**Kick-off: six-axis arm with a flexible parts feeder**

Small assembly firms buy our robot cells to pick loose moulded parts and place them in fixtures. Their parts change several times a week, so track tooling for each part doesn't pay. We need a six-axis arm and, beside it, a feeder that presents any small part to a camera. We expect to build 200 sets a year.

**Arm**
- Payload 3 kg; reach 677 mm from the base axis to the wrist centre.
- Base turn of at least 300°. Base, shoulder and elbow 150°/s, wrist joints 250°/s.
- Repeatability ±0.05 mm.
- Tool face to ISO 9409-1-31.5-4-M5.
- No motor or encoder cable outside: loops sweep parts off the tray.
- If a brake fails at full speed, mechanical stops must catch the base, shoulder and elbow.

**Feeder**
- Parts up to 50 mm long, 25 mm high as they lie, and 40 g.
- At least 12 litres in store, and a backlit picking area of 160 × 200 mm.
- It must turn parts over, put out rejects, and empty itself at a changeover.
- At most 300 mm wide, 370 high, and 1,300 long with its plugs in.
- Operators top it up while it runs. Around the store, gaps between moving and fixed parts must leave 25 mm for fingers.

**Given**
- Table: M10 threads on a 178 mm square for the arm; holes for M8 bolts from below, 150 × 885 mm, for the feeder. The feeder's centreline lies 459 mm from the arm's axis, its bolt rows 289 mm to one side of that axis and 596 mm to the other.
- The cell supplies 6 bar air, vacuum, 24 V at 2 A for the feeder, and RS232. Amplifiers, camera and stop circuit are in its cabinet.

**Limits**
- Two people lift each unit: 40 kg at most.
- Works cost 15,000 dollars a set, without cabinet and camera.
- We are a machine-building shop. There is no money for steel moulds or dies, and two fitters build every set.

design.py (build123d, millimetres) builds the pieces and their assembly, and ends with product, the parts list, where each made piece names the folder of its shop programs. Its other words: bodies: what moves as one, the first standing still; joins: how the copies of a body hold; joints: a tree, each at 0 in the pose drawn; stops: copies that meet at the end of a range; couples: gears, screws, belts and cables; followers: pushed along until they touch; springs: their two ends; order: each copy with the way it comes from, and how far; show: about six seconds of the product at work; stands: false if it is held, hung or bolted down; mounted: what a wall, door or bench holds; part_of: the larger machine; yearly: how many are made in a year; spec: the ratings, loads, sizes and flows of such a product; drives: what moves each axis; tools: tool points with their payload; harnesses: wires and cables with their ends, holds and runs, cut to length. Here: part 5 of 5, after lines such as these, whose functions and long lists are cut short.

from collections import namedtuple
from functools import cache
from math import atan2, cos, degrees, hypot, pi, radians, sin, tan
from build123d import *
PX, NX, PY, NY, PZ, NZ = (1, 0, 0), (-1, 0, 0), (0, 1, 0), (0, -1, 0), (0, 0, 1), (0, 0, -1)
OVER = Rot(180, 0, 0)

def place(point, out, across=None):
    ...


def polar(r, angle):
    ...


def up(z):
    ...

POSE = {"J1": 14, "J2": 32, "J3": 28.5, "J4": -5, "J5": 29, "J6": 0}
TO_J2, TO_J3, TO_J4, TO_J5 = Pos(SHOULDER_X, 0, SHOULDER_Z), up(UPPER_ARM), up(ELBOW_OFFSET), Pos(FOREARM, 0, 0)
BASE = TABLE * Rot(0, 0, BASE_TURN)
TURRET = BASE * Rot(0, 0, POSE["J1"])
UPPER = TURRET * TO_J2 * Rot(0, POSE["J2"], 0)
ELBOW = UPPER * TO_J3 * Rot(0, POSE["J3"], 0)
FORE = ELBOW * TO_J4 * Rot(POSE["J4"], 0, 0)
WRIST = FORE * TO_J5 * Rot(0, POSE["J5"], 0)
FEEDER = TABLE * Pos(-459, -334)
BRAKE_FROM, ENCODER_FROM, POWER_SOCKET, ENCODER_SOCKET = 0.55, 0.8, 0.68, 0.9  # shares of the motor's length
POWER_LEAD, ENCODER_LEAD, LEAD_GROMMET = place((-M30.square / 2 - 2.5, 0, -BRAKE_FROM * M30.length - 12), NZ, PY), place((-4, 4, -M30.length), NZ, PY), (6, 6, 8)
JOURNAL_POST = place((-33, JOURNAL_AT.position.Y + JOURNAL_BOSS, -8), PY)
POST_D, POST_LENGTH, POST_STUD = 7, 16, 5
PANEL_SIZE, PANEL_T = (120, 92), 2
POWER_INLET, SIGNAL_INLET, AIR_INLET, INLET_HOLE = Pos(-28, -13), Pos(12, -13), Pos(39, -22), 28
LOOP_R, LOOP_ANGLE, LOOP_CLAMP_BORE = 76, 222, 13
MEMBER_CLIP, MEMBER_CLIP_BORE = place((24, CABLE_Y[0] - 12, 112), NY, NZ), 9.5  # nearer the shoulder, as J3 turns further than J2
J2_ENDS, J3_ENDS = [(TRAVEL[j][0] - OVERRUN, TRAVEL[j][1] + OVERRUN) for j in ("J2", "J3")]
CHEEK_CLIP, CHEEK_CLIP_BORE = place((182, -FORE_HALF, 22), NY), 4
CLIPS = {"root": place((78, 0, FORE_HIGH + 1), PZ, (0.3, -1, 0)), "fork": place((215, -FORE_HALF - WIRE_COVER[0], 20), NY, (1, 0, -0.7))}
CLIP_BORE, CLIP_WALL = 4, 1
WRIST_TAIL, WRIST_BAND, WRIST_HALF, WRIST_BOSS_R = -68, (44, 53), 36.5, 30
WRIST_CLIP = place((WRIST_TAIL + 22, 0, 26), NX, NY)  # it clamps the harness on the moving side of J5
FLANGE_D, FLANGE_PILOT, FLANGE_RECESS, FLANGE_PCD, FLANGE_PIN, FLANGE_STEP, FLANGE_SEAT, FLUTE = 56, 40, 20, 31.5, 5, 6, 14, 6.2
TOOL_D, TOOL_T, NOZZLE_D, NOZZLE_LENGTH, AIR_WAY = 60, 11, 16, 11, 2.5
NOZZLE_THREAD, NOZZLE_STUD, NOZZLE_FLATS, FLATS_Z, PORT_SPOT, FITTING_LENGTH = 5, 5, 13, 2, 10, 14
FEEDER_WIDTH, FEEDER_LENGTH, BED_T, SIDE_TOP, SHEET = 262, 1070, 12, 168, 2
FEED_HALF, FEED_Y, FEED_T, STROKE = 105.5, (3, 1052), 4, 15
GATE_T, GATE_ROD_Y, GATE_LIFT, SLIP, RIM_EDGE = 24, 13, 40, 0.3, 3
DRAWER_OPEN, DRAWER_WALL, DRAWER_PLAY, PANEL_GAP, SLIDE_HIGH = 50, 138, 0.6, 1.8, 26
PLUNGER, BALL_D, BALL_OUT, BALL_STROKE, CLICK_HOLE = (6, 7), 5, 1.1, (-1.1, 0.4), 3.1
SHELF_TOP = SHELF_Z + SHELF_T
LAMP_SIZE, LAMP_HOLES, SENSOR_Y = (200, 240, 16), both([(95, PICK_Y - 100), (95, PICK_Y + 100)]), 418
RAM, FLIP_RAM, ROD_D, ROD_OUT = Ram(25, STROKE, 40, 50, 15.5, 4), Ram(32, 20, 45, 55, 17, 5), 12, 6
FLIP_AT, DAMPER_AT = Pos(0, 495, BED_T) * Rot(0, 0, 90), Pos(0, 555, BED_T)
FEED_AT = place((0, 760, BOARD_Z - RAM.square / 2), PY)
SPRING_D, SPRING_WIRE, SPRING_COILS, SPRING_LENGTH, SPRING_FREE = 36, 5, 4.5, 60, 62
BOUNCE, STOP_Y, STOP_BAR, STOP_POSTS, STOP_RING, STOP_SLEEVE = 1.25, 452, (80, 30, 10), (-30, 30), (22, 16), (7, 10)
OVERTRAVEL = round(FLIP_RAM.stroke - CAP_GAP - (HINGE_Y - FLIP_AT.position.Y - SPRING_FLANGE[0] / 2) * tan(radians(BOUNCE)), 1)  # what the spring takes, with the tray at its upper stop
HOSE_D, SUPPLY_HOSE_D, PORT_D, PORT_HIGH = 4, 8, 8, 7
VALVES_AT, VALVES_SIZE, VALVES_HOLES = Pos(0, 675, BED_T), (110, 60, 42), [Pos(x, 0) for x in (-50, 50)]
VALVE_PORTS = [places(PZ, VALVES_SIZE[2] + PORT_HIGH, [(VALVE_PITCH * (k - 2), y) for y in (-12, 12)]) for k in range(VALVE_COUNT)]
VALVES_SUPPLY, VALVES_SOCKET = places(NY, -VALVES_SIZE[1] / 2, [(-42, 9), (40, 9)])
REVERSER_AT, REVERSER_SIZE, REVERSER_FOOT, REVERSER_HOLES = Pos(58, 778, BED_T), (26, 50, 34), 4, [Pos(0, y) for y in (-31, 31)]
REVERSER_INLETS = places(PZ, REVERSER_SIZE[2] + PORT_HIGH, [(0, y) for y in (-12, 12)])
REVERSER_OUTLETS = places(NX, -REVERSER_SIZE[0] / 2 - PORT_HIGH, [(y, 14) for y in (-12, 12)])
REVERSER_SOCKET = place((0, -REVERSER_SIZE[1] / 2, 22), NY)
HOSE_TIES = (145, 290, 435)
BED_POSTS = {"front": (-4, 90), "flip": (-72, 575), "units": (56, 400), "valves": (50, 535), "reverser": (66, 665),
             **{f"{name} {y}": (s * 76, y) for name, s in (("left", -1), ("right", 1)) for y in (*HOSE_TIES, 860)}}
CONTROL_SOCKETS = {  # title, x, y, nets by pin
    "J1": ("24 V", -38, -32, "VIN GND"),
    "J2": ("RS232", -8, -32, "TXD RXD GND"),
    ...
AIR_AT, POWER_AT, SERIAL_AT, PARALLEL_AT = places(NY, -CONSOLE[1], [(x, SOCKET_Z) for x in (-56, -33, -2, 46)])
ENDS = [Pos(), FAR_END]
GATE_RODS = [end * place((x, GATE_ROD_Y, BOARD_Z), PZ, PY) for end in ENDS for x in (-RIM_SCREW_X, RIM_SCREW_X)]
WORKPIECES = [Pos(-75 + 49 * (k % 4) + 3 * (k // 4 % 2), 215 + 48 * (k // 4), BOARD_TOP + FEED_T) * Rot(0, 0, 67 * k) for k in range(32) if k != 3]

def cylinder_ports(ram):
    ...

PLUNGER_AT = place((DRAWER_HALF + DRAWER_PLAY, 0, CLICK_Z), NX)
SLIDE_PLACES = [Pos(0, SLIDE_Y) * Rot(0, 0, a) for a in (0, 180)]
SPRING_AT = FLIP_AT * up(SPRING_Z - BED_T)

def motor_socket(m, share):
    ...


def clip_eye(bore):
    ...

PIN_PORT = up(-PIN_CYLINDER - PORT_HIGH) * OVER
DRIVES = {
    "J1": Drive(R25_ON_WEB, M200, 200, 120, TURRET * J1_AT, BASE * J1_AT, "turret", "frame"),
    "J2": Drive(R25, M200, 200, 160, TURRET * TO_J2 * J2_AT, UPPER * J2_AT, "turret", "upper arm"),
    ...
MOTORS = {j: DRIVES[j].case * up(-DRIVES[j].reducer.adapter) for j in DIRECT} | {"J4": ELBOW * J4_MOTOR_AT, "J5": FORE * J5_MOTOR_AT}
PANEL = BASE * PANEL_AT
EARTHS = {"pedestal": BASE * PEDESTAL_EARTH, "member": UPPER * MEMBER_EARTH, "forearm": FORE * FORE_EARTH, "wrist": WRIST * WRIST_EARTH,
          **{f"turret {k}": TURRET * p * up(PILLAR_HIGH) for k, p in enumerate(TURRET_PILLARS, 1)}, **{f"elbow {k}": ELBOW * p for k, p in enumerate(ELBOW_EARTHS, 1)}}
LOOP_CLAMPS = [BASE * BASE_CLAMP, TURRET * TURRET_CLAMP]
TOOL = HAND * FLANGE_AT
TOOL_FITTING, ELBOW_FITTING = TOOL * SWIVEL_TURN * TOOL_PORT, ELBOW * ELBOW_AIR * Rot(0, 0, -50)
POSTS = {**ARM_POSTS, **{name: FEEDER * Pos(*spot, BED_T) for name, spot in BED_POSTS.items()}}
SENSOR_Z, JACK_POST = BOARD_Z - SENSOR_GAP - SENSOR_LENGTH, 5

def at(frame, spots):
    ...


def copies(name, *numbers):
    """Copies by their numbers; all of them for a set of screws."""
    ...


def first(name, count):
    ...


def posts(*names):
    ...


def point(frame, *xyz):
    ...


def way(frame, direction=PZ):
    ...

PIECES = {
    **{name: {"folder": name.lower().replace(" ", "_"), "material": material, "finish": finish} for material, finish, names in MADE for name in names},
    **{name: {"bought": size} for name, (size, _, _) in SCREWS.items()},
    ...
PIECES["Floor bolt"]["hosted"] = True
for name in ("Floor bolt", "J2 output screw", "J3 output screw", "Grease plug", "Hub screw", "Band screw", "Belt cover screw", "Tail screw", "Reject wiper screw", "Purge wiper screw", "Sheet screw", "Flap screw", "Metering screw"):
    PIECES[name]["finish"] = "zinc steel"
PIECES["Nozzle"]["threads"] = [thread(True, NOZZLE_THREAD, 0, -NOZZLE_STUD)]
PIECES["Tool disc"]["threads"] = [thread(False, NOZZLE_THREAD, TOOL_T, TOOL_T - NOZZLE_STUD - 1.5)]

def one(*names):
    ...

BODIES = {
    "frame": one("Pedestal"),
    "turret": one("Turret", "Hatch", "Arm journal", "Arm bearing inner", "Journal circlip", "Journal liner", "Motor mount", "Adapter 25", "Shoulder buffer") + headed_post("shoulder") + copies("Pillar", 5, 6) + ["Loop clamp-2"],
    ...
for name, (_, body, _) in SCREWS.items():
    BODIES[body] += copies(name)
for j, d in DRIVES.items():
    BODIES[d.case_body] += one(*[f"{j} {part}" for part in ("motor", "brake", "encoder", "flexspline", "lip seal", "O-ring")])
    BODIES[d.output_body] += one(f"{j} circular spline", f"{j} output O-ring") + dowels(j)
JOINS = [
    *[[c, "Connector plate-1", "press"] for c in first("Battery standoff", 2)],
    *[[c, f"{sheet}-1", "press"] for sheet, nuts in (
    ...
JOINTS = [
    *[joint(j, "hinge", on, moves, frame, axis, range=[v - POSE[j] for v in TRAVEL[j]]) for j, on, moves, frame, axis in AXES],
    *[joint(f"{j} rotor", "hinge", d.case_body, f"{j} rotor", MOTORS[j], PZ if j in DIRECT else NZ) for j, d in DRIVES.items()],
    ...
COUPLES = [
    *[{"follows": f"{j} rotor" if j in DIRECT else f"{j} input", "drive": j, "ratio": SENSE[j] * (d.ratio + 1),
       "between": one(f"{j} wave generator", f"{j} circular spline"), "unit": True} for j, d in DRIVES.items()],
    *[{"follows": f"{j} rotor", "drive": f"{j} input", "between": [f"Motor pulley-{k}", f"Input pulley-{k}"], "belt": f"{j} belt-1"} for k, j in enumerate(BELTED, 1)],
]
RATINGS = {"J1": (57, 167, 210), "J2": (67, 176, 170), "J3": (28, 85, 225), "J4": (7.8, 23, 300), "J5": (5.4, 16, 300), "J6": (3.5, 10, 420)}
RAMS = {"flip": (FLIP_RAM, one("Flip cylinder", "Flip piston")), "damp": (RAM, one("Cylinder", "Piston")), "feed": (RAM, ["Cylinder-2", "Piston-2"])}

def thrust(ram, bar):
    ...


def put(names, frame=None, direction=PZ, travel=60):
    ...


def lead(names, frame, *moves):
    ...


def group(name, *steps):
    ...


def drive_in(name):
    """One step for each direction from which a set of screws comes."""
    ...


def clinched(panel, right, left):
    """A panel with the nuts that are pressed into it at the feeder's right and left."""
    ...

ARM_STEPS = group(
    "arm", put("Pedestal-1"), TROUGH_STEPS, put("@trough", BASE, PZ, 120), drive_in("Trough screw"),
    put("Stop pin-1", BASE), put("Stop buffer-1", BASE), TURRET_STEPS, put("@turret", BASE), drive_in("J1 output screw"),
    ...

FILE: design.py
BOX_STEPS = group(
    "front", put("Connector box-1"), put(first("Box nut", 2), FEEDER, NY, 10),
    put(one("Feeder air inlet", "Power inlet", "Serial socket", "Signal socket"), FEEDER, NY), put("Feeder air nut-1", FEEDER, PY, 16),
    put(first("Jack post", 4), FEEDER, NY), put(first("Jack nut", 4), FEEDER, PY, 10),
    clinched("Front panel", copies("End nut", 1, 2), copies("End nut", 3, 4)), put("@Front panel", FEEDER, PY), drive_in("Box screw"), put("Grommet-1", FEEDER, PY, 15))
TRAY_STEPS = group(
    "tray", put("Springboard-1"), put(RAMS["feed"][1], FEEDER, NZ), drive_in("Feed cylinder screw"), put("Feed driver-1", FEEDER), drive_in("Driver screw"),
    put(first("Rim", 2), FEEDER), drive_in("Rim screw"), *[put([f"Gate cylinder-{k}", f"Gate rod-{k}"], FEEDER, NZ) for k in range(1, 5)],
    put(first("Gate nut", 4), FEEDER), put(first("Gate bar", 2), FEEDER), put(copies("Gate nut", 5, 6, 7, 8), FEEDER),
    put("Leaf bar-1", FEEDER, NZ), put("Leaf spring-1", FEEDER, NZ), drive_in("Bar screw"),
    group("stop", put("Stop sleeve-1"), put("Stop ring-1", FEEDER), put("Stop bar-1", FEEDER, NZ), put("Stop ring-2", FEEDER, NZ)),
    put("@stop", FEEDER, NZ), put("Stop washer-1", FEEDER, NZ), drive_in("Stop screw"))
GATE_STEPS = [step for k, (name, end) in enumerate(zip(("Reject", "Purge"), at(FEEDER, ENDS)), 1) for step in (
    group(f"{name} gate", put(f"Gate-{k}"), put(f"Wiper strip-{k}", end, PY)), put(f"@{name} gate", FEEDER), *drive_in(f"{name} wiper screw"))]
SHELF_STEPS = group(
    "shelf", put("Shelf-1"), put("Backlight-1", FEEDER), drive_in("Lamp screw"), put("Deflection sensor-1", FEEDER), put("Sensor nut-1", FEEDER), put("Sensor nut-2", FEEDER, NZ))
SLIDE_STEPS = [step for k, inward in ((1, NX), (2, PX)) for step in (
    group(f"slide {k}", put(f"Drawer slide-{k}"), put([f"Plunger case-{k}", f"Plunger ball-{k}"], FEEDER, inward, 20)), put(f"@slide {k}", FEEDER))]
HOPPER_STEPS = group(
    "hopper", put("Hopper back-1"), put(first("Hopper side", 2), FEEDER, PZ, 150), drive_in("Back screw"),
    group("metering gate", put("Metering gate-1"), put("Metering flap-1", FEEDER, PY), put("Flap strip-1", FEEDER, PY), drive_in("Flap screw")),
    put("@metering gate", FEEDER, NY), drive_in("Metering screw"),
    put("Hopper bracket-1", FEEDER, PX), put("Hopper bracket-2", FEEDER, NX), drive_in("Wall screw"))

FEEDER_STEPS = group(
    "feeder", put("Bed-1"), put("Clamp block-1", FEEDER), drive_in("Block screw"),
    put(RAMS["flip"][1], FEEDER), drive_in("Flip cylinder screw"), put(RAMS["damp"][1], FEEDER), drive_in("Cylinder screw"),
    put(one("Spring seat", "Damper post", "Valve block", "Reversing valve") + first("Stop post", 2) + first("Pillar", 4) + first("Board standoff", 4) + posts(*BED_POSTS), FEEDER),
    drive_in("Reverser screw"), drive_in("Valve screw"),
    put(one("Coupling spring", "Buffer", "Control board"), FEEDER), drive_in("Board screw"), put("Spring cap-1", FEEDER), put("Cap washer-1", FEEDER), drive_in("Seat screw"),
    clinched("Right panel", copies("Bracket nut", 1, 2) + first("Service nut", 6), []), put("@Right panel", FEEDER, PZ, 160),
    clinched("Left panel", [], copies("Bracket nut", 3, 4) + one("Bonding nut")), put("@Left panel", FEEDER, PZ, 160), drive_in("Panel foot screw"), BOX_STEPS, put("@front", FEEDER, NY),
    clinched("Rear panel", copies("End nut", 7, 8), copies("End nut", 5, 6)), put("@Rear panel", FEEDER, PY), drive_in("Panel screw"),
    SHELF_STEPS, put("@shelf", FEEDER, PZ, 100), drive_in("Shelf screw"), SLIDE_STEPS, drive_in("Slide screw"),
    TRAY_STEPS, put("@tray", FEEDER, PZ, 170), drive_in("Leaf screw"), drive_in("Stop bar screw"), put("Feed sheet-1", FEEDER, NY, FEEDER_LENGTH), drive_in("Sheet screw"),
    GATE_STEPS, HOPPER_STEPS, put("@hopper", FEEDER, PZ, 100), drive_in("Bracket screw"),
    put("Gate guard-1", FEEDER, PY), drive_in("Gate guard screw"),
    put("Service cover-1", FEEDER, PX), drive_in("Service screw"), drive_in("Bonding screw"),
    put("Drawer-1", FEEDER, NY, 170) | {"aside": {f"Plunger ball-{k}": way(FEEDER * p * PLUNGER_AT, (0, 0, -DRAWER_PLAY)) for k, p in enumerate(SLIDE_PLACES, 1)}},
    put("Signal plug-1", FEEDER, NY), put(first("Thumb screw", 2), FEEDER, NY), put(first("Workpiece", len(WORKPIECES)), FEEDER))
ORDER = [FEEDER_STEPS, put("@feeder"), ARM_STEPS, put("@arm", BASE, PZ, 200),
         *[lead(copies(name, k, k + 1), BASE, (0, 0, 35), (0, y, 0), (-300, 0, 0)) for name in ("Floor washer", "Floor bolt") for k, y in ((1, 40), (3, -40))]]


# ---------------------------------------------------------------- wiring
# Arm: the amplifiers, the brake supply and the two-channel stop circuit, which drops the contactor and the brakes, are in the controller's cabinet.
#   200 V, three phases   one amplifier an axis    2.1 A (J1, J2), 0.9 A (J3), 0.6 A (J4, J5), 0.4 A (J6), three times that at peak    power inlet to each motor's plug
#   24 V brakes           cabinet's brake relay    0.3 A an axis                                                                    power inlet to each motor's plug
#   5 V encoders, data    each axis's amplifier    0.15 A an axis, in two screened pairs                                            signal inlet to each encoder's plug
#   3.6 V backup          cell on the battery board, 0.02 mA an axis                                                                its J1 to each encoder's plug
#   protective earth      power inlet to a lug on bare metal in every link (AWG18, and AWG22 across J5; 0.07 ohm to the wrist), and to each motor's frame
#   Three harnesses and J6's flying leads part at plugs under the turret's hatch, the elbow's cover and the wrist's tail cap.
# Feeder: 24 V, 2 A from the power inlet to J1 of the control board, through its 2 A fuse; 5 V, 0.05 A from its regulator.
#   valves 5 x 0.04 A (Q1 to Q5, J4), reversing valve 0.04 A (Q6, J8), backlight 0.42 A (Q7, J5), deflection sensor (converter input, J6), RS232 (J2), signals (J3).
#   The cell's stop circuit cuts the 24 V and vents the air.
def end(on, by, frame, **words):
    return {"on": on, "by": by, "at": point(frame), "out": way(frame), "row": way(frame, PX), **words}


def port(on, frame):
    return {"on": on, "by": "fitting", "at": point(frame), "out": way(frame)}


def fork(frame, spot, along):
    return {"at": point(frame, *spot), "along": way(frame, along)}


def tie(post, frame, spot, along):
    return {"tie": post} | fork(frame, spot, along)


def clamp(copy, frame, bore):
    return {"by": copy} | fork(frame, clip_eye(bore), PX)


def clip(name):
    return clamp(f"Cable clip-{list(CLIPS).index(name) + 1}", FORE * CLIPS[name], CLIP_BORE)


def lug(name, on, leaves, m=4):
    return {"on": on, "by": f"ring M{m}", "at": point(EARTHS[name]), "out": way(EARTHS[name], leaves), "row": way(EARTHS[name])}


def via(frame, *spots):
    return [point(frame, *spot) for spot in spots]


def hose(start, finish, d=HOSE_D, colour="blue"):
    return {"kind": f"PU hose {d}x{0.625 * d:g} {colour}", "d": d, "from": start, "to": finish}


def in_drum(angle, z):
    return (*polar(LOOP_R, angle), z)


def wire(net, start, finish, size, amps=0.02):
    return [net, start, finish, size, amps]


PHASES = {200: ("AWG22", 2.1), 100: ("AWG24", 0.9), 50: ("AWG26", 0.6), 30: ("AWG26", 0.4)}


def goes_to(k, j, served, plug, link):
    """A harness serves its first axes, and hands the others on; six pins of each plug belong to an axis."""
    return (f"{j} {plug}", 0) if k < served else (f"{link} on", 6 * (k - served))


def motor_wires(k, j, served):
    (size, amps), (plug, before) = PHASES[DRIVES[j].watts], goes_to(k, j, served, "motor", "power")
    cores = [("U", size, "red", amps), ("V", size, "white", amps), ("W", size, "blue", amps), ("PE", size, "green-yellow", 0),
             ("BK+", "AWG28", "brown", 0.3), ("BK-", "AWG28", "black", 0.3)]
    return [wire(f"{j} {net}", f"power.{6 * k + pin}", f"{plug}.{before + pin}", f"{gauge} 600 V PTFE flex {colour}", load) for pin, (net, gauge, colour, load) in enumerate(cores, 1)]


PAIRS = {1: [("5V", "red", 0.15), ("0V", "black", 0.15), ("supply screen", "grey", 0)], 4: [("D+", "blue", 0.02), ("D-", "white", 0.02), ("data screen", "grey", 0)]}


def encoder_pairs(k, j, plug, before):
    return [{"kind": "2x0.08 screened twisted pair robot cable", "d": 1.8, "from": "signal", "to": plug,
             "cores": [[f"{j} {net}", str(6 * k + pin), str(before + pin), colour, amps] for pin, (net, colour, amps) in enumerate(cores, start)]} for start, cores in PAIRS.items()]


def bare_pairs(j, start, finish):
    """The twisted pairs with their drain wires, without screen and jacket."""
    return [wire(f"{j} {net}", f"{start}.{pin}", f"{finish}.{pin}", f"AWG28 PTFE flex {colour}", amps) for low, cores in PAIRS.items() for pin, (net, colour, amps) in enumerate(cores, low)]


def led_on(net, pins, size, amps=0.02):
    return [wire(net, a, b, size, amps) for a, b in zip(pins, pins[1:])]


def earth_wires(pins, size="AWG18"):
    return led_on("PE", pins, f"{size} PTFE flex green-yellow", 0)


def backup_wires(plugs):
    """The backup cell is led on from encoder to encoder; plugs: each with the number of pins before these two."""
    return [w for net, pin, colour in (("BAT+", 1, "orange"), ("BAT-", 2, "grey")) for w in led_on(net, [f"{plug}.{before + pin}" for plug, before in plugs], f"AWG28 PTFE flex {colour}")]


def arm_harness(name, after, axes, served, wires, ends, holds, runs):
    """served: how many of the axes it plugs into; wires: those that belong to no axis's plug."""
    threaded = {"fitted_in_place": True} if "battery" not in ends else {}
    for j in axes[:served]:
        motor = DRIVES[j].motor
        ends[f"{j} motor"] = end(f"{j} brake-1", "Micro-Fit 2x3", MOTORS[j] * motor_socket(motor, POWER_SOCKET), **threaded)
        ends[f"{j} encoder"] = end(f"{j} encoder-1", "DF11 2x4", MOTORS[j] * motor_socket(motor, ENCODER_SOCKET), **threaded)
    backup = [("battery", 0) if "battery" in ends else ("signal", 6 * len(axes)), *[(f"{j} encoder", 6) for j in axes[:served]], ("signal on", 6 * (len(axes) - served))]
    return {"name": name, "after": after, "ends": ends, "holds": holds, "runs": runs,
            "wires": [*[w for k, j in enumerate(axes) for w in motor_wires(k, j, served)], *wires, *backup_wires(backup)],
            "cables": [pair for k, j in enumerate(axes) for pair in encoder_pairs(k, j, *goes_to(k, j, served, "encoder", "pairs" if "pairs on" in ends else "signal"))]
                      + [hose("air", "air on")] * ("air" in ends)}


# Inline plugs: the harness before them, the body, and for each pair its kind and its place, whose z points on toward the tool
LINKS_TO = {
    "Upper arm": ("Base", "turret", {"power": ("Micro-Fit 2x12", TURRET * place((5, -64, 205), PX)), "signal": ("DF11 2x13", TURRET * place((5, -44, 232), PX)),
                                     "air": ("fitting", TURRET * place((5, -46, 195), PX))}),
    "Wrist": ("Upper arm", "elbow", {"power": ("Micro-Fit 2x6", ELBOW * place((-80, 4, -10), PY, PX)), "signal": ("DF11 2x7", ELBOW * place((-76, 4, 8), PY, PX))}),
    "J6 leads": ("Wrist", "wrist", {"power": ("Micro-Fit 2x3", WRIST * place((WRIST_TAIL, 8, -2), NZ, PY)), "signal": ("DF11 2x4", WRIST * place((WRIST_TAIL, -10, 2), NZ, PY))}),
}


def links_out(harness, **words):
    _, body, pairs = LINKS_TO[harness]
    return {f"{name} on": inline(body, by, frame * OVER, f"{harness}.{name}") | words for name, (by, frame) in pairs.items()}


def links_in(harness, **words):
    before, body, pairs = LINKS_TO[harness]
    return {name: inline(body, by, frame, f"{before}.{name} on") | words for name, (by, frame) in pairs.items()}


def inline(body, by, frame, mate):
    return {"body": body, "by": by, "at": point(frame), "out": way(frame), "row": way(frame, PX), "mates": mate}


def on_post(name, frame, spot, along):
    return tie(*posts(name), frame, spot, along)


def braided(*run):
    return {"via": list(run), "cover": "braid"}


# Round J1 the harness rolls in a U between the trough's floor and the turret's underside.
LOOP_LOW, LOOP_HIGH, LOOP_TURN = 21, 106, 355
LOOP = [*[in_drum(a, LOOP_LOW) for a in range(LOOP_TURN - 140, LOOP_TURN + 1, 35)],
        in_drum(LOOP_TURN + 24, LOOP_LOW + 14), in_drum(LOOP_TURN + 32, (LOOP_LOW + LOOP_HIGH) / 2), in_drum(LOOP_TURN + 24, LOOP_HIGH - 14),
        *[in_drum(LOOP_TURN - a, LOOP_HIGH) for a in (0, 35, 70, 105)]]
INLET_BACK = up(PANEL_T - 12) * OVER
# It is clamped under the turret on the bench, laid in the trough as the turret is lowered, and clamped and earthed through the window;
# its tails let the connector plate come 80 mm out, for the plugs and the cell.
BASE_HARNESS = arm_harness(
    "Base", "Pillar-6", list(DRIVES), 2, earth_wires(["power.37", "pedestal earth.1", "turret earth.1"]),
    {"power": end("Connector plate-1", "M23 37", PANEL * POWER_INLET * INLET_BACK, drawn="Round inlet-1", amps=7.5),
     "signal": end("Connector plate-1", "M23 37", PANEL * SIGNAL_INLET * INLET_BACK, drawn="Round inlet-2", amps=7.5, keyed="insert turned"),
     "battery": {"board": "Battery board-1", "ref": "J1"},
     "air": port("Arm air inlet-1", PANEL * AIR_INLET * up(PANEL_T - 14) * OVER),
     "pedestal earth": lug("pedestal", "Pedestal-1", PY), "turret earth": lug("turret 2", "Pillar-6", (-0.6, -0.8, 0), 5), **links_out("Upper arm")},
    {"inlets": fork(BASE, (-74, 40, 52), (-0.15, 0.2, 1)),
     "base": clamp("Loop clamp-1", LOOP_CLAMPS[0], LOOP_CLAMP_BORE),
     "turret": clamp("Loop clamp-2", LOOP_CLAMPS[1], LOOP_CLAMP_BORE),
     "J1": fork(TURRET, (-77, -8, 160), (0, -0.5, 1)),
     "pillar": tie("Pillar-5", TURRET, (-64, -47, 196), (0.7, -0.5, 0.5)),
     "J2": fork(TURRET, (62, -14, 282), (1, 0.1, 0.3))},
    [["power", 105, *via(BASE, (-108, 20, 42), (-96, 4, 58), (-88, 24, 70)), "inlets"], ["signal", 110, *via(BASE, (-105, -14, 50), (-88, 12, 74)), "inlets"],
     ["air", 155, *via(BASE, (-92, -34, 50), (-82, 10, 80)), "inlets"], ["battery", 105, *via(BASE, (-104, -22, 72), (-96, 15, 80)), "inlets"], ["pedestal earth", 50, "inlets"],
     braided("inlets", 58, "base", 555, *via(BASE, *LOOP), "turret", 100, *via(TURRET, in_drum(198, 107), (-LOOP_R - 2, 0, 124)), "J1", 58, "pillar"),
     ["J1", 72, "J1 motor"], ["J1", 96, "J1 encoder"], ["J1", 90, "turret earth"], ["pillar", 70, "power on"], ["pillar", 80, "signal on"], ["pillar", 76, "air on"],
     {"via": ["pillar", 170, *via(TURRET, (-36, -44, 240), (0, -26, 262)), "J2"], "cover": "ties"}, ["J2", 62, "J2 motor"], ["J2", 62, "J2 encoder"]])
# Across J2, J3 and J5 the wires have no braid: they lie loose and greased between two clamps, so that each twists by itself, and leave the journals in wide arcs.
JOURNAL_TIE = tuple(JOURNAL_POST.position + Vector(0, POST_LENGTH / 2, 9))
UPPER_HARNESS = arm_harness(
    "Upper arm", "Journal circlip-2", list(DRIVES)[2:], 2, earth_wires(["turret earth.1", "member earth.1", "elbow earth.1"]),
    {**links_in("Upper arm", fitted_in_place=True), **links_out("Wrist"), "air on": port("Hose fitting-1", ELBOW_FITTING * up(-5) * OVER) | {"after": "Hose fitting-1"},
     "turret earth": lug("turret 1", "Pillar-5", (0.8, 0.6, 0), 5), "member earth": lug("member", "Cable member-1", NX), "elbow earth": lug("elbow 1", "Elbow housing-1", NX)},
    {"links": fork(TURRET, (72, -44, 256), (1, 0.1, 0.8)),
     "shoulder": on_post("shoulder", TURRET * TO_J2, JOURNAL_TIE, (1, 0, 0.2)),
     "member": clamp("Harness clip-1", UPPER * MEMBER_CLIP, MEMBER_CLIP_BORE),
     "elbow": on_post("elbow", ELBOW, JOURNAL_TIE, (1, -0.1, 0)),
     "J3": fork(ELBOW, (-54, -35, -4), (-1, 0.5, -0.1))},
    [["power", 88, "links"], ["signal", 74, "links"], ["air", 98, "links"], ["turret earth", 140, *via(TURRET, (-30, -30, 246), (30, -34, 248)), "links"],
     braided("links", 68, "shoulder"),
     ["shoulder", 214, *via(UPPER, (0, -62, 0), (0, -84, 0), (3, -108, 12), (10, -117, 38), (14, -102, 72)), "member",
      248, *via(UPPER * TO_J3, (14, -100, -102), (14, -119, -56), (6, -116, -18), (0, -90, 0), (0, -62, 0)), "elbow", 23, "J3"],
     ["member", 84, "member earth"], ["J3", 66, "J3 motor"], ["elbow", 84, *via(ELBOW, (-54, -40, 8), (-54, -20, 8)), "J3 encoder"], ["J3", 102, "J4 motor"], ["J3", 120, "J4 encoder"],
     ["J3", 50, "power on"], ["J3", 54, "signal on"], ["J3", 64, "elbow earth"],
     ["J3", 116, *via(ELBOW, (-52, -12, -22), (-20, 2, -27), (8, 6, -27)), "air on"]])
# J6's encoder pairs lose their jackets before the cheek's clip, to bear J5's twist.
WRIST_HARNESS = arm_harness(
    "Wrist", "J6 output screw-1", list(DRIVES)[4:], 1,
    earth_wires(["elbow earth.1", "forearm earth.1"]) + earth_wires(["forearm earth.1", "wrist earth.1"], "AWG22") + bare_pairs("J6", "pairs on", "signal on"),
    {**links_in("Wrist"), **links_out("J6 leads", fitted_in_place=True), "elbow earth": lug("elbow 2", "Elbow housing-1", PX), "forearm earth": lug("forearm", "Forearm-1", NX),
     "wrist earth": lug("wrist", "Wrist body-1", (0.6, 0.8, 0)), "pairs on": {"by": "strip", "body": "forearm"} | fork(FORE, (155, -51, 20), (1, -0.1, -0.25))},
    {"links": fork(ELBOW, (-100, 14, 10), NY),
     "hood": on_post("hood", ELBOW, (-70, -50, 50), (-0.3, 0, 1)),
     "J5": fork(FORE, (86, -4, 2), (1, -0.6, 0.5)),
     "forearm": on_post("forearm", FORE, (104, -23, 29), (1, -1, 0.3)),
     "cheek": clamp("Cheek clip-1", FORE * CHEEK_CLIP, CHEEK_CLIP_BORE),
     "wrist": clamp("Cheek clip-2", WRIST * WRIST_CLIP, CHEEK_CLIP_BORE),
     "J6": fork(WRIST, (-57, 13, 18), (-1, 0.5, 0))},
    [["power", 60, "links"], ["signal", 78, "links"], ["elbow earth", 66, "links"],
     braided("links", 110, *via(ELBOW, (-90, -30, 10), (-73, -48, 26)), "hood",
             312, *via(ELBOW * TO_J4, (-92, -42, 14), (-113, -22, 8), (-104, -1, 0), (-88, 0, 0), (0, 0, 0), (74, 0, 0)), "J5", 40, "forearm",
             62, *via(FORE, (128, -42, 29)), "pairs on"),
     ["pairs on", 28, "cheek", 176, *via(FORE * TO_J5, (-48, -57, 10), (-18, -61, 3), (0, -44, 0), (0, -30, 0)), *via(WRIST, (-14, -18, 8), (-36, -16, 16)), "wrist", 16, "J6"],
     ["J5", 26, "J5 motor"], ["J5", 48, "J5 encoder"], ["cheek", 56, "forearm earth"], ["J6", 34, "power on"], ["J6", 44, "signal on"], ["J6", 50, "wrist earth"]])
# J6's leads end in the tail's opening, where both plugs come out into the hand.
J6_LEADS = {
    "name": "J6 leads", "after": "J6 output screw-1",
    "ends": {**links_in("J6 leads"), "J6 motor": end("J6 brake-1", "lead", MOTORS["J6"] * POWER_LEAD, pitch=0.9), "J6 encoder": end("J6 encoder-1", "lead", MOTORS["J6"] * ENCODER_LEAD, pitch=0.8)},
    "runs": [["J6 motor", 85, *via(WRIST, (-34, 10, -20), (-50, 16, -12), (-62, 12, -18)), "power"],
             {"via": ["J6 encoder", 56, *via(WRIST, (-52, -14, -6), (-62, -14, -16)), "signal"], "cover": "twisted"}],
    "wires": motor_wires(0, "J6", 1) + bare_pairs("J6", "signal", "J6 encoder") + backup_wires([("signal", 6), ("J6 encoder", 6)])}


def air_line(name, after, start, finish, run, holds=None, d=HOSE_D, colour="blue"):
    return {"name": name, "after": after, "ends": {"in": start, "out": finish}, "holds": holds or {}, "runs": [["in", *run, "out"]], "cables": [hose("in", "out", d, colour)]}


def on_bed(name, dx):
    return on_post(name, POSTS[name], (dx, 0, 9), PY)


def along_bed(name, dx):
    return {hold: on_bed(f"{name} {y}", dx) for hold, y in zip(("front", "middle", "rear"), HOSE_TIES)}


def valve(k, outlet):
    return port("Valve block-1", FEEDER * VALVES_AT * VALVE_PORTS[k][outlet])


def cylinder(name, inlet):
    ram, (case, _) = RAMS[name]
    return port(case, FEEDER * {"flip": FLIP_AT, "damp": DAMPER_AT, "feed": FEED_AT}[name] * cylinder_ports(ram)[inlet])


def reverser(mouth):
    return port("Reversing valve-1", FEEDER * REVERSER_AT * mouth)


def gate(k):
    return port(f"Gate cylinder-{k}", FEEDER * GATE_RODS[k - 1] * PIN_PORT)


def away(spot, back):
    """The end of what goes on to the cell's supply."""
    return {"by": "open", "at": point(FEEDER, *spot), "out": way(FEEDER, back)}


COLOURS = ("red", "black", "blue", "white", "yellow", "green", "grey")


def board_harness(name, units, holds, runs):
    """units: for each socket of the control board, the end that it leads to, that end's pins, the wire's size and amps."""
    return {"name": name, "after": "Panel screw-8", "holds": holds, "runs": runs,
            "ends": {key: value for ref, (unit, *_) in units.items()
                     for key, value in ((ref, {"board": "Control board-1", "ref": ref, "keyed": f"label {ref}"}), (CONTROL_SOCKETS[ref][0], unit))},
            "wires": [wire(net, f"{ref}.{k + 1}", f"{CONTROL_SOCKETS[ref][0]}.{pins[k]}", f"{size} {COLOURS[k]}", amps)
                      for ref, (_, pins, size, amps) in units.items() for k, net in enumerate(CONTROL_SOCKETS[ref][3].split())]}


HARNESSES = [
    BASE_HARNESS, UPPER_HARNESS, WRIST_HARNESS, J6_LEADS,
    {"name": "Tool hose", "after": "Tool screw-1", "cables": [hose("elbow", "tool", colour="white")],
     "ends": {"elbow": port("Hose fitting-1", ELBOW_FITTING * place((12, 0, 7), PX)), "tool": port("Swivel fitting-1", TOOL_FITTING * up(FITTING_LENGTH))},
     "holds": {name: clip(name) for name in ("root", "fork")},
     "runs": [["elbow", 396, *via(FORE, (40, 50, -115), (66, 78, -65), (62, 95, 5), (60, 50, 48)), "root", 186, *via(FORE, (105, -44, 54), (170, -71, 40)), "fork",
               205, *via(WRIST, (5, -79, -15), (50, -94, -25), (90, -80, -10)), "tool"]]},
    board_harness("Feeder inlets", {
        "J1": (end("Power inlet-1", "solder", FEEDER * POWER_AT * up(-16) * OVER, pitch=6), (1, 2), "AWG22", 2),
        "J2": (end("Connector box-1", "D-sub 9", FEEDER * SERIAL_AT * up(-5) * OVER, drawn="Serial socket-1"), (2, 3, 5), "AWG26", 0.02),
        "J3": (end("Connector box-1", "D-sub 25", FEEDER * PARALLEL_AT * up(-5) * OVER, drawn="Signal socket-1"), (1, 2, 3, 4, 14, 15, 25), "AWG26", 0.05)},
        {"front": on_bed("front", 7)},
        [["24 V", 130, *via(FEEDER, (-30, 1, 20)), "front", 105, "J1"], ["RS232", 135, *via(FEEDER, (0, 1, 20)), "front", 95, "J2"],
         ["signals", 145, *via(FEEDER, (40, 1, 20)), "front", 100, "J3"]]),
    board_harness("Feeder units", {
        "J4": (end("Valve block-1", "JST PHD 2x3", FEEDER * VALVES_AT * VALVES_SOCKET), range(1, 7), "AWG24", 0.2),
        "J5": (end("Backlight-1", "lead", FEEDER * place((60, 310, SHELF_TOP), NZ), pitch=2), (1, 2), "AWG22", 0.42),
        "J8": (end("Reversing valve-1", "JST PH 2", FEEDER * REVERSER_AT * REVERSER_SOCKET), (1, 2), "AWG24", 0.04),
        "J6": (end("Deflection sensor-1", "lead", FEEDER * place((0, SENSOR_Y, SENSOR_Z), NZ), pitch=1.5), (1, 2, 3), "AWG24", 0.02)},
        {"sockets": fork(FEEDER, (50, 290, 42), (0.6, 1, 0)), "middle": on_bed("units", 7), "rear": on_bed("valves", 6), "last": on_bed("reverser", 5)},
        [["J4", 100, "sockets", 120, "middle", 139, "rear", 115, "valves"], ["J8", 88, "sockets"], ["rear", 135, "last", 88, "reverser"],
         ["J5", 80, "sockets", 130, "backlight"], ["J6", 70, "sockets", 170, "sensor"]]),
    air_line("Supply hose", "Panel screw-8", port("Feeder air inlet-1", FEEDER * AIR_AT * up(-14) * OVER), port("Valve block-1", FEEDER * VALVES_AT * VALVES_SUPPLY),
             [179, *via(FEEDER, (-56, 1, 20)), "front", 146, "middle", 146, "rear", 215], along_bed("left", 8), SUPPLY_HOSE_D, "black"),
    *[air_line(f"Flip hose {k + 1}", "Valve screw-1", valve(0, k), cylinder("flip", 1 - k), [145 + 25 * k, "post", 108], {"post": on_bed("flip", dx)}) for k, dx in enumerate((6, -6))],
    *[air_line(f"Damper hose {k + 1}", "Valve screw-1", valve(1, k), cylinder("damp", 1 - k), [115 + 30 * k]) for k in (0, 1)],

    *[air_line(f"Reverser hose {k + 1}", "Valve screw-1", valve(2, k), reverser(mouth), [185]) for k, mouth in enumerate(REVERSER_INLETS)],
    *[air_line(f"Feed hose {k + 1}", "Shelf screw-1", reverser(mouth), cylinder("feed", k), [135]) for k, mouth in enumerate(REVERSER_OUTLETS)],
    *[air_line(f"Reject hose {k}", "Panel screw-8", valve(3, k - 1), gate(k), [325, *via(FEEDER, (s * 60, 625, 90)), "rear", 147, "middle", 147, "front", 175], along_bed(name, 6 * s))
      for k, name, s in ((1, "left", -1), (2, "right", 1))],
    *[air_line(f"Purge hose {k}", "Shelf screw-1", valve(4, k - 1), gate(k + 2), [265, "post", 225, *via(FEEDER, (s * 100, 985, 28))], {"post": on_bed(name, 6 * s)})
      for k, name, s in ((1, "right 860", 1), (2, "left 860", -1))],
    air_line("Mains air", "Signal plug-1", port("Feeder air inlet-1", FEEDER * AIR_AT * up(11)), away((-56, -130, 6), PY), [76], d=SUPPLY_HOSE_D, colour="black"),
    {"name": "Signal cable", "after": "Signal plug-1", "runs": [["plug", 74, "cell"]],
     "ends": {"plug": end("Signal socket-1", "D-sub 25", FEEDER * PARALLEL_AT * up(41 + JACK_POST), drawn="Signal plug-1"), "cell": away((68, -160, 8), (-0.6, 1, 0.1))},
     "cables": [{"kind": "25x0.14 screened cable black", "d": 9, "from": "plug", "to": "cell", "amps": 0.1}]},
]
product = {
    "name": "Six-axis arm with flexible parts feeder",
    "yearly": 200,
    "pieces": PIECES,
    "bodies": BODIES,
    "joins": JOINS,
    "joints": JOINTS,
    "couples": COUPLES,
    "stops": [
        *[{"joint": j, "at": end - POSE[j], "between": pair} for j, end, pair in (
            ("J2", J2_ENDS[0], ["Shoulder buffer-2", "Turret-1"]), ("J2", J2_ENDS[1], ["Shoulder buffer-1", "Drive member-1"]),
            ("J3", J3_ENDS[0], ["Elbow buffer-1", "Drive member-1"]), ("J3", J3_ENDS[1], ["Elbow buffer-2", "Drive member-1"]))],
        *[{"joint": "bounce", "at": end, "between": [f"Stop ring-{k}", "Stop bar-1"]} for k, end in enumerate((0, BOUNCE), 1)],
        *[{"joint": j, "at": end, "between": pair[::-1]} for j, (ram, pair) in RAMS.items() for end in (0, ram.stroke)],
        *[{"joint": f"click {k}", "at": end, "between": [f"Plunger ball-{k}", f"Plunger case-{k}"]} for k in (1, 2) for end in BALL_STROKE],
        *[{"joint": j, "at": end, "between": [f"Gate rod-{k}", f"Gate cylinder-{k}"]} for j, k in (("reject", 1), ("purge", 3)) for end in (0, GATE_LIFT)],
        *[{"joint": "give", "at": end, "between": one("Spring cap", other)} for end, other in ((-FLIP_RAM.stroke, "Spring seat"), (0, "Cap washer"))],
        {"joint": "drawer", "at": 0, "between": one("Drawer", "Front panel")},
    ],
    "followers": [{"joint": "bounce", "between": one("Springboard", "Spring cap"), "toward": -1},
                  *[{"joint": f"click {k}", "between": [f"Plunger ball-{k}", "Drawer-1"], "toward": 1} for k in (1, 2)]],
    "springs": [{"copy": "Coupling spring-1", "from": ["flip rod", point(FEEDER * SPRING_AT)], "to": ["spring cap", point(FEEDER * SPRING_AT, 0, 0, SPRING_LENGTH)]}],
    "drives": [
        *[{"joint": j, "by": one(f"{j} motor", f"{j} rotor"), "rated": rated, "peak": peak, "speed": speed, "brake": True} for j, (rated, peak, speed) in RATINGS.items()],
        *[{"joint": j, "by": pair, "rated": thrust(ram, 4.5), "peak": thrust(ram, 6), "speed": 500} for j, (ram, pair) in RAMS.items()],
        *[{"joint": j, "by": [f"Gate cylinder-{k}", f"Gate rod-{k}"], "rated": 35, "peak": 40, "speed": 100} for j, k in (("reject", 1), ("purge", 3))],
    ],
    "tools": [{"on": "Tool flange-1", "at": point(TOOL), "payload_kg": 3}],
    "harnesses": HARNESSES,
    "order": ORDER,
    "show": [
        {"move": {"J2": -22, "J3": 5, "J5": 17, "feed": STROKE, "drawer": DRAWER_OPEN}, "seconds": 0.8},
        {"move": {"J1": 75, "J2": -25, "J3": -25, "J4": 70, "J5": 30, "J6": 120, "feed": 0, "flip": FLIP_RAM.stroke, "give": -OVERTRAVEL, "damp": STROKE}, "seconds": 1.3},
        {"move": {"J1": 85, "J2": 22, "J3": -12, "J4": 5, "J5": -10, "J6": 350, "flip": 0, "give": 0, "damp": 0}, "seconds": 1.3},
        {"move": {"J1": 60, "J2": -22, "J3": 0, "J4": -40, "J5": 20, "J6": 150, "feed": STROKE, "reject": GATE_LIFT, "purge": GATE_LIFT}, "seconds": 1},
        {"move": {"J1": 0, "J3": 5, "J4": 0, "J5": 17, "J6": 0, "feed": 0, "reject": 0, "purge": 0}, "seconds": 0.9},
        {"move": {"J1": -1, "J2": -0.5, "J3": 5.4, "J4": 5, "J5": -4.4, "drawer": 0}, "seconds": 0.7},
        {"move": {j: 0 for j in POSE}, "seconds": 0.4},
    ],
    # The bed's bolts belong to the cell's table.
    "stands": False,
    "mounted": one("Pedestal", "Bed") + copies("Floor bolt"),
    "part_of": "robot cell's table",
    # 30 kg for the arm; the feeder's 34 kg is an estimate
    "spec": {"grams": 64000, "mates": [["Tool flange-1", f"PCD {FLANGE_PCD}"]],
             # 0.8 bar below the atmosphere, drawn by the cell's ejector and valve
             "flows": [{"of": "air", "bar": 0.8, "in": point(TOOL_FITTING, 0, 0, FITTING_LENGTH - 2), "out": point(TOOL, 0, 0, TOOL_T + NOZZLE_LENGTH), "bore": 0.8}]},
}
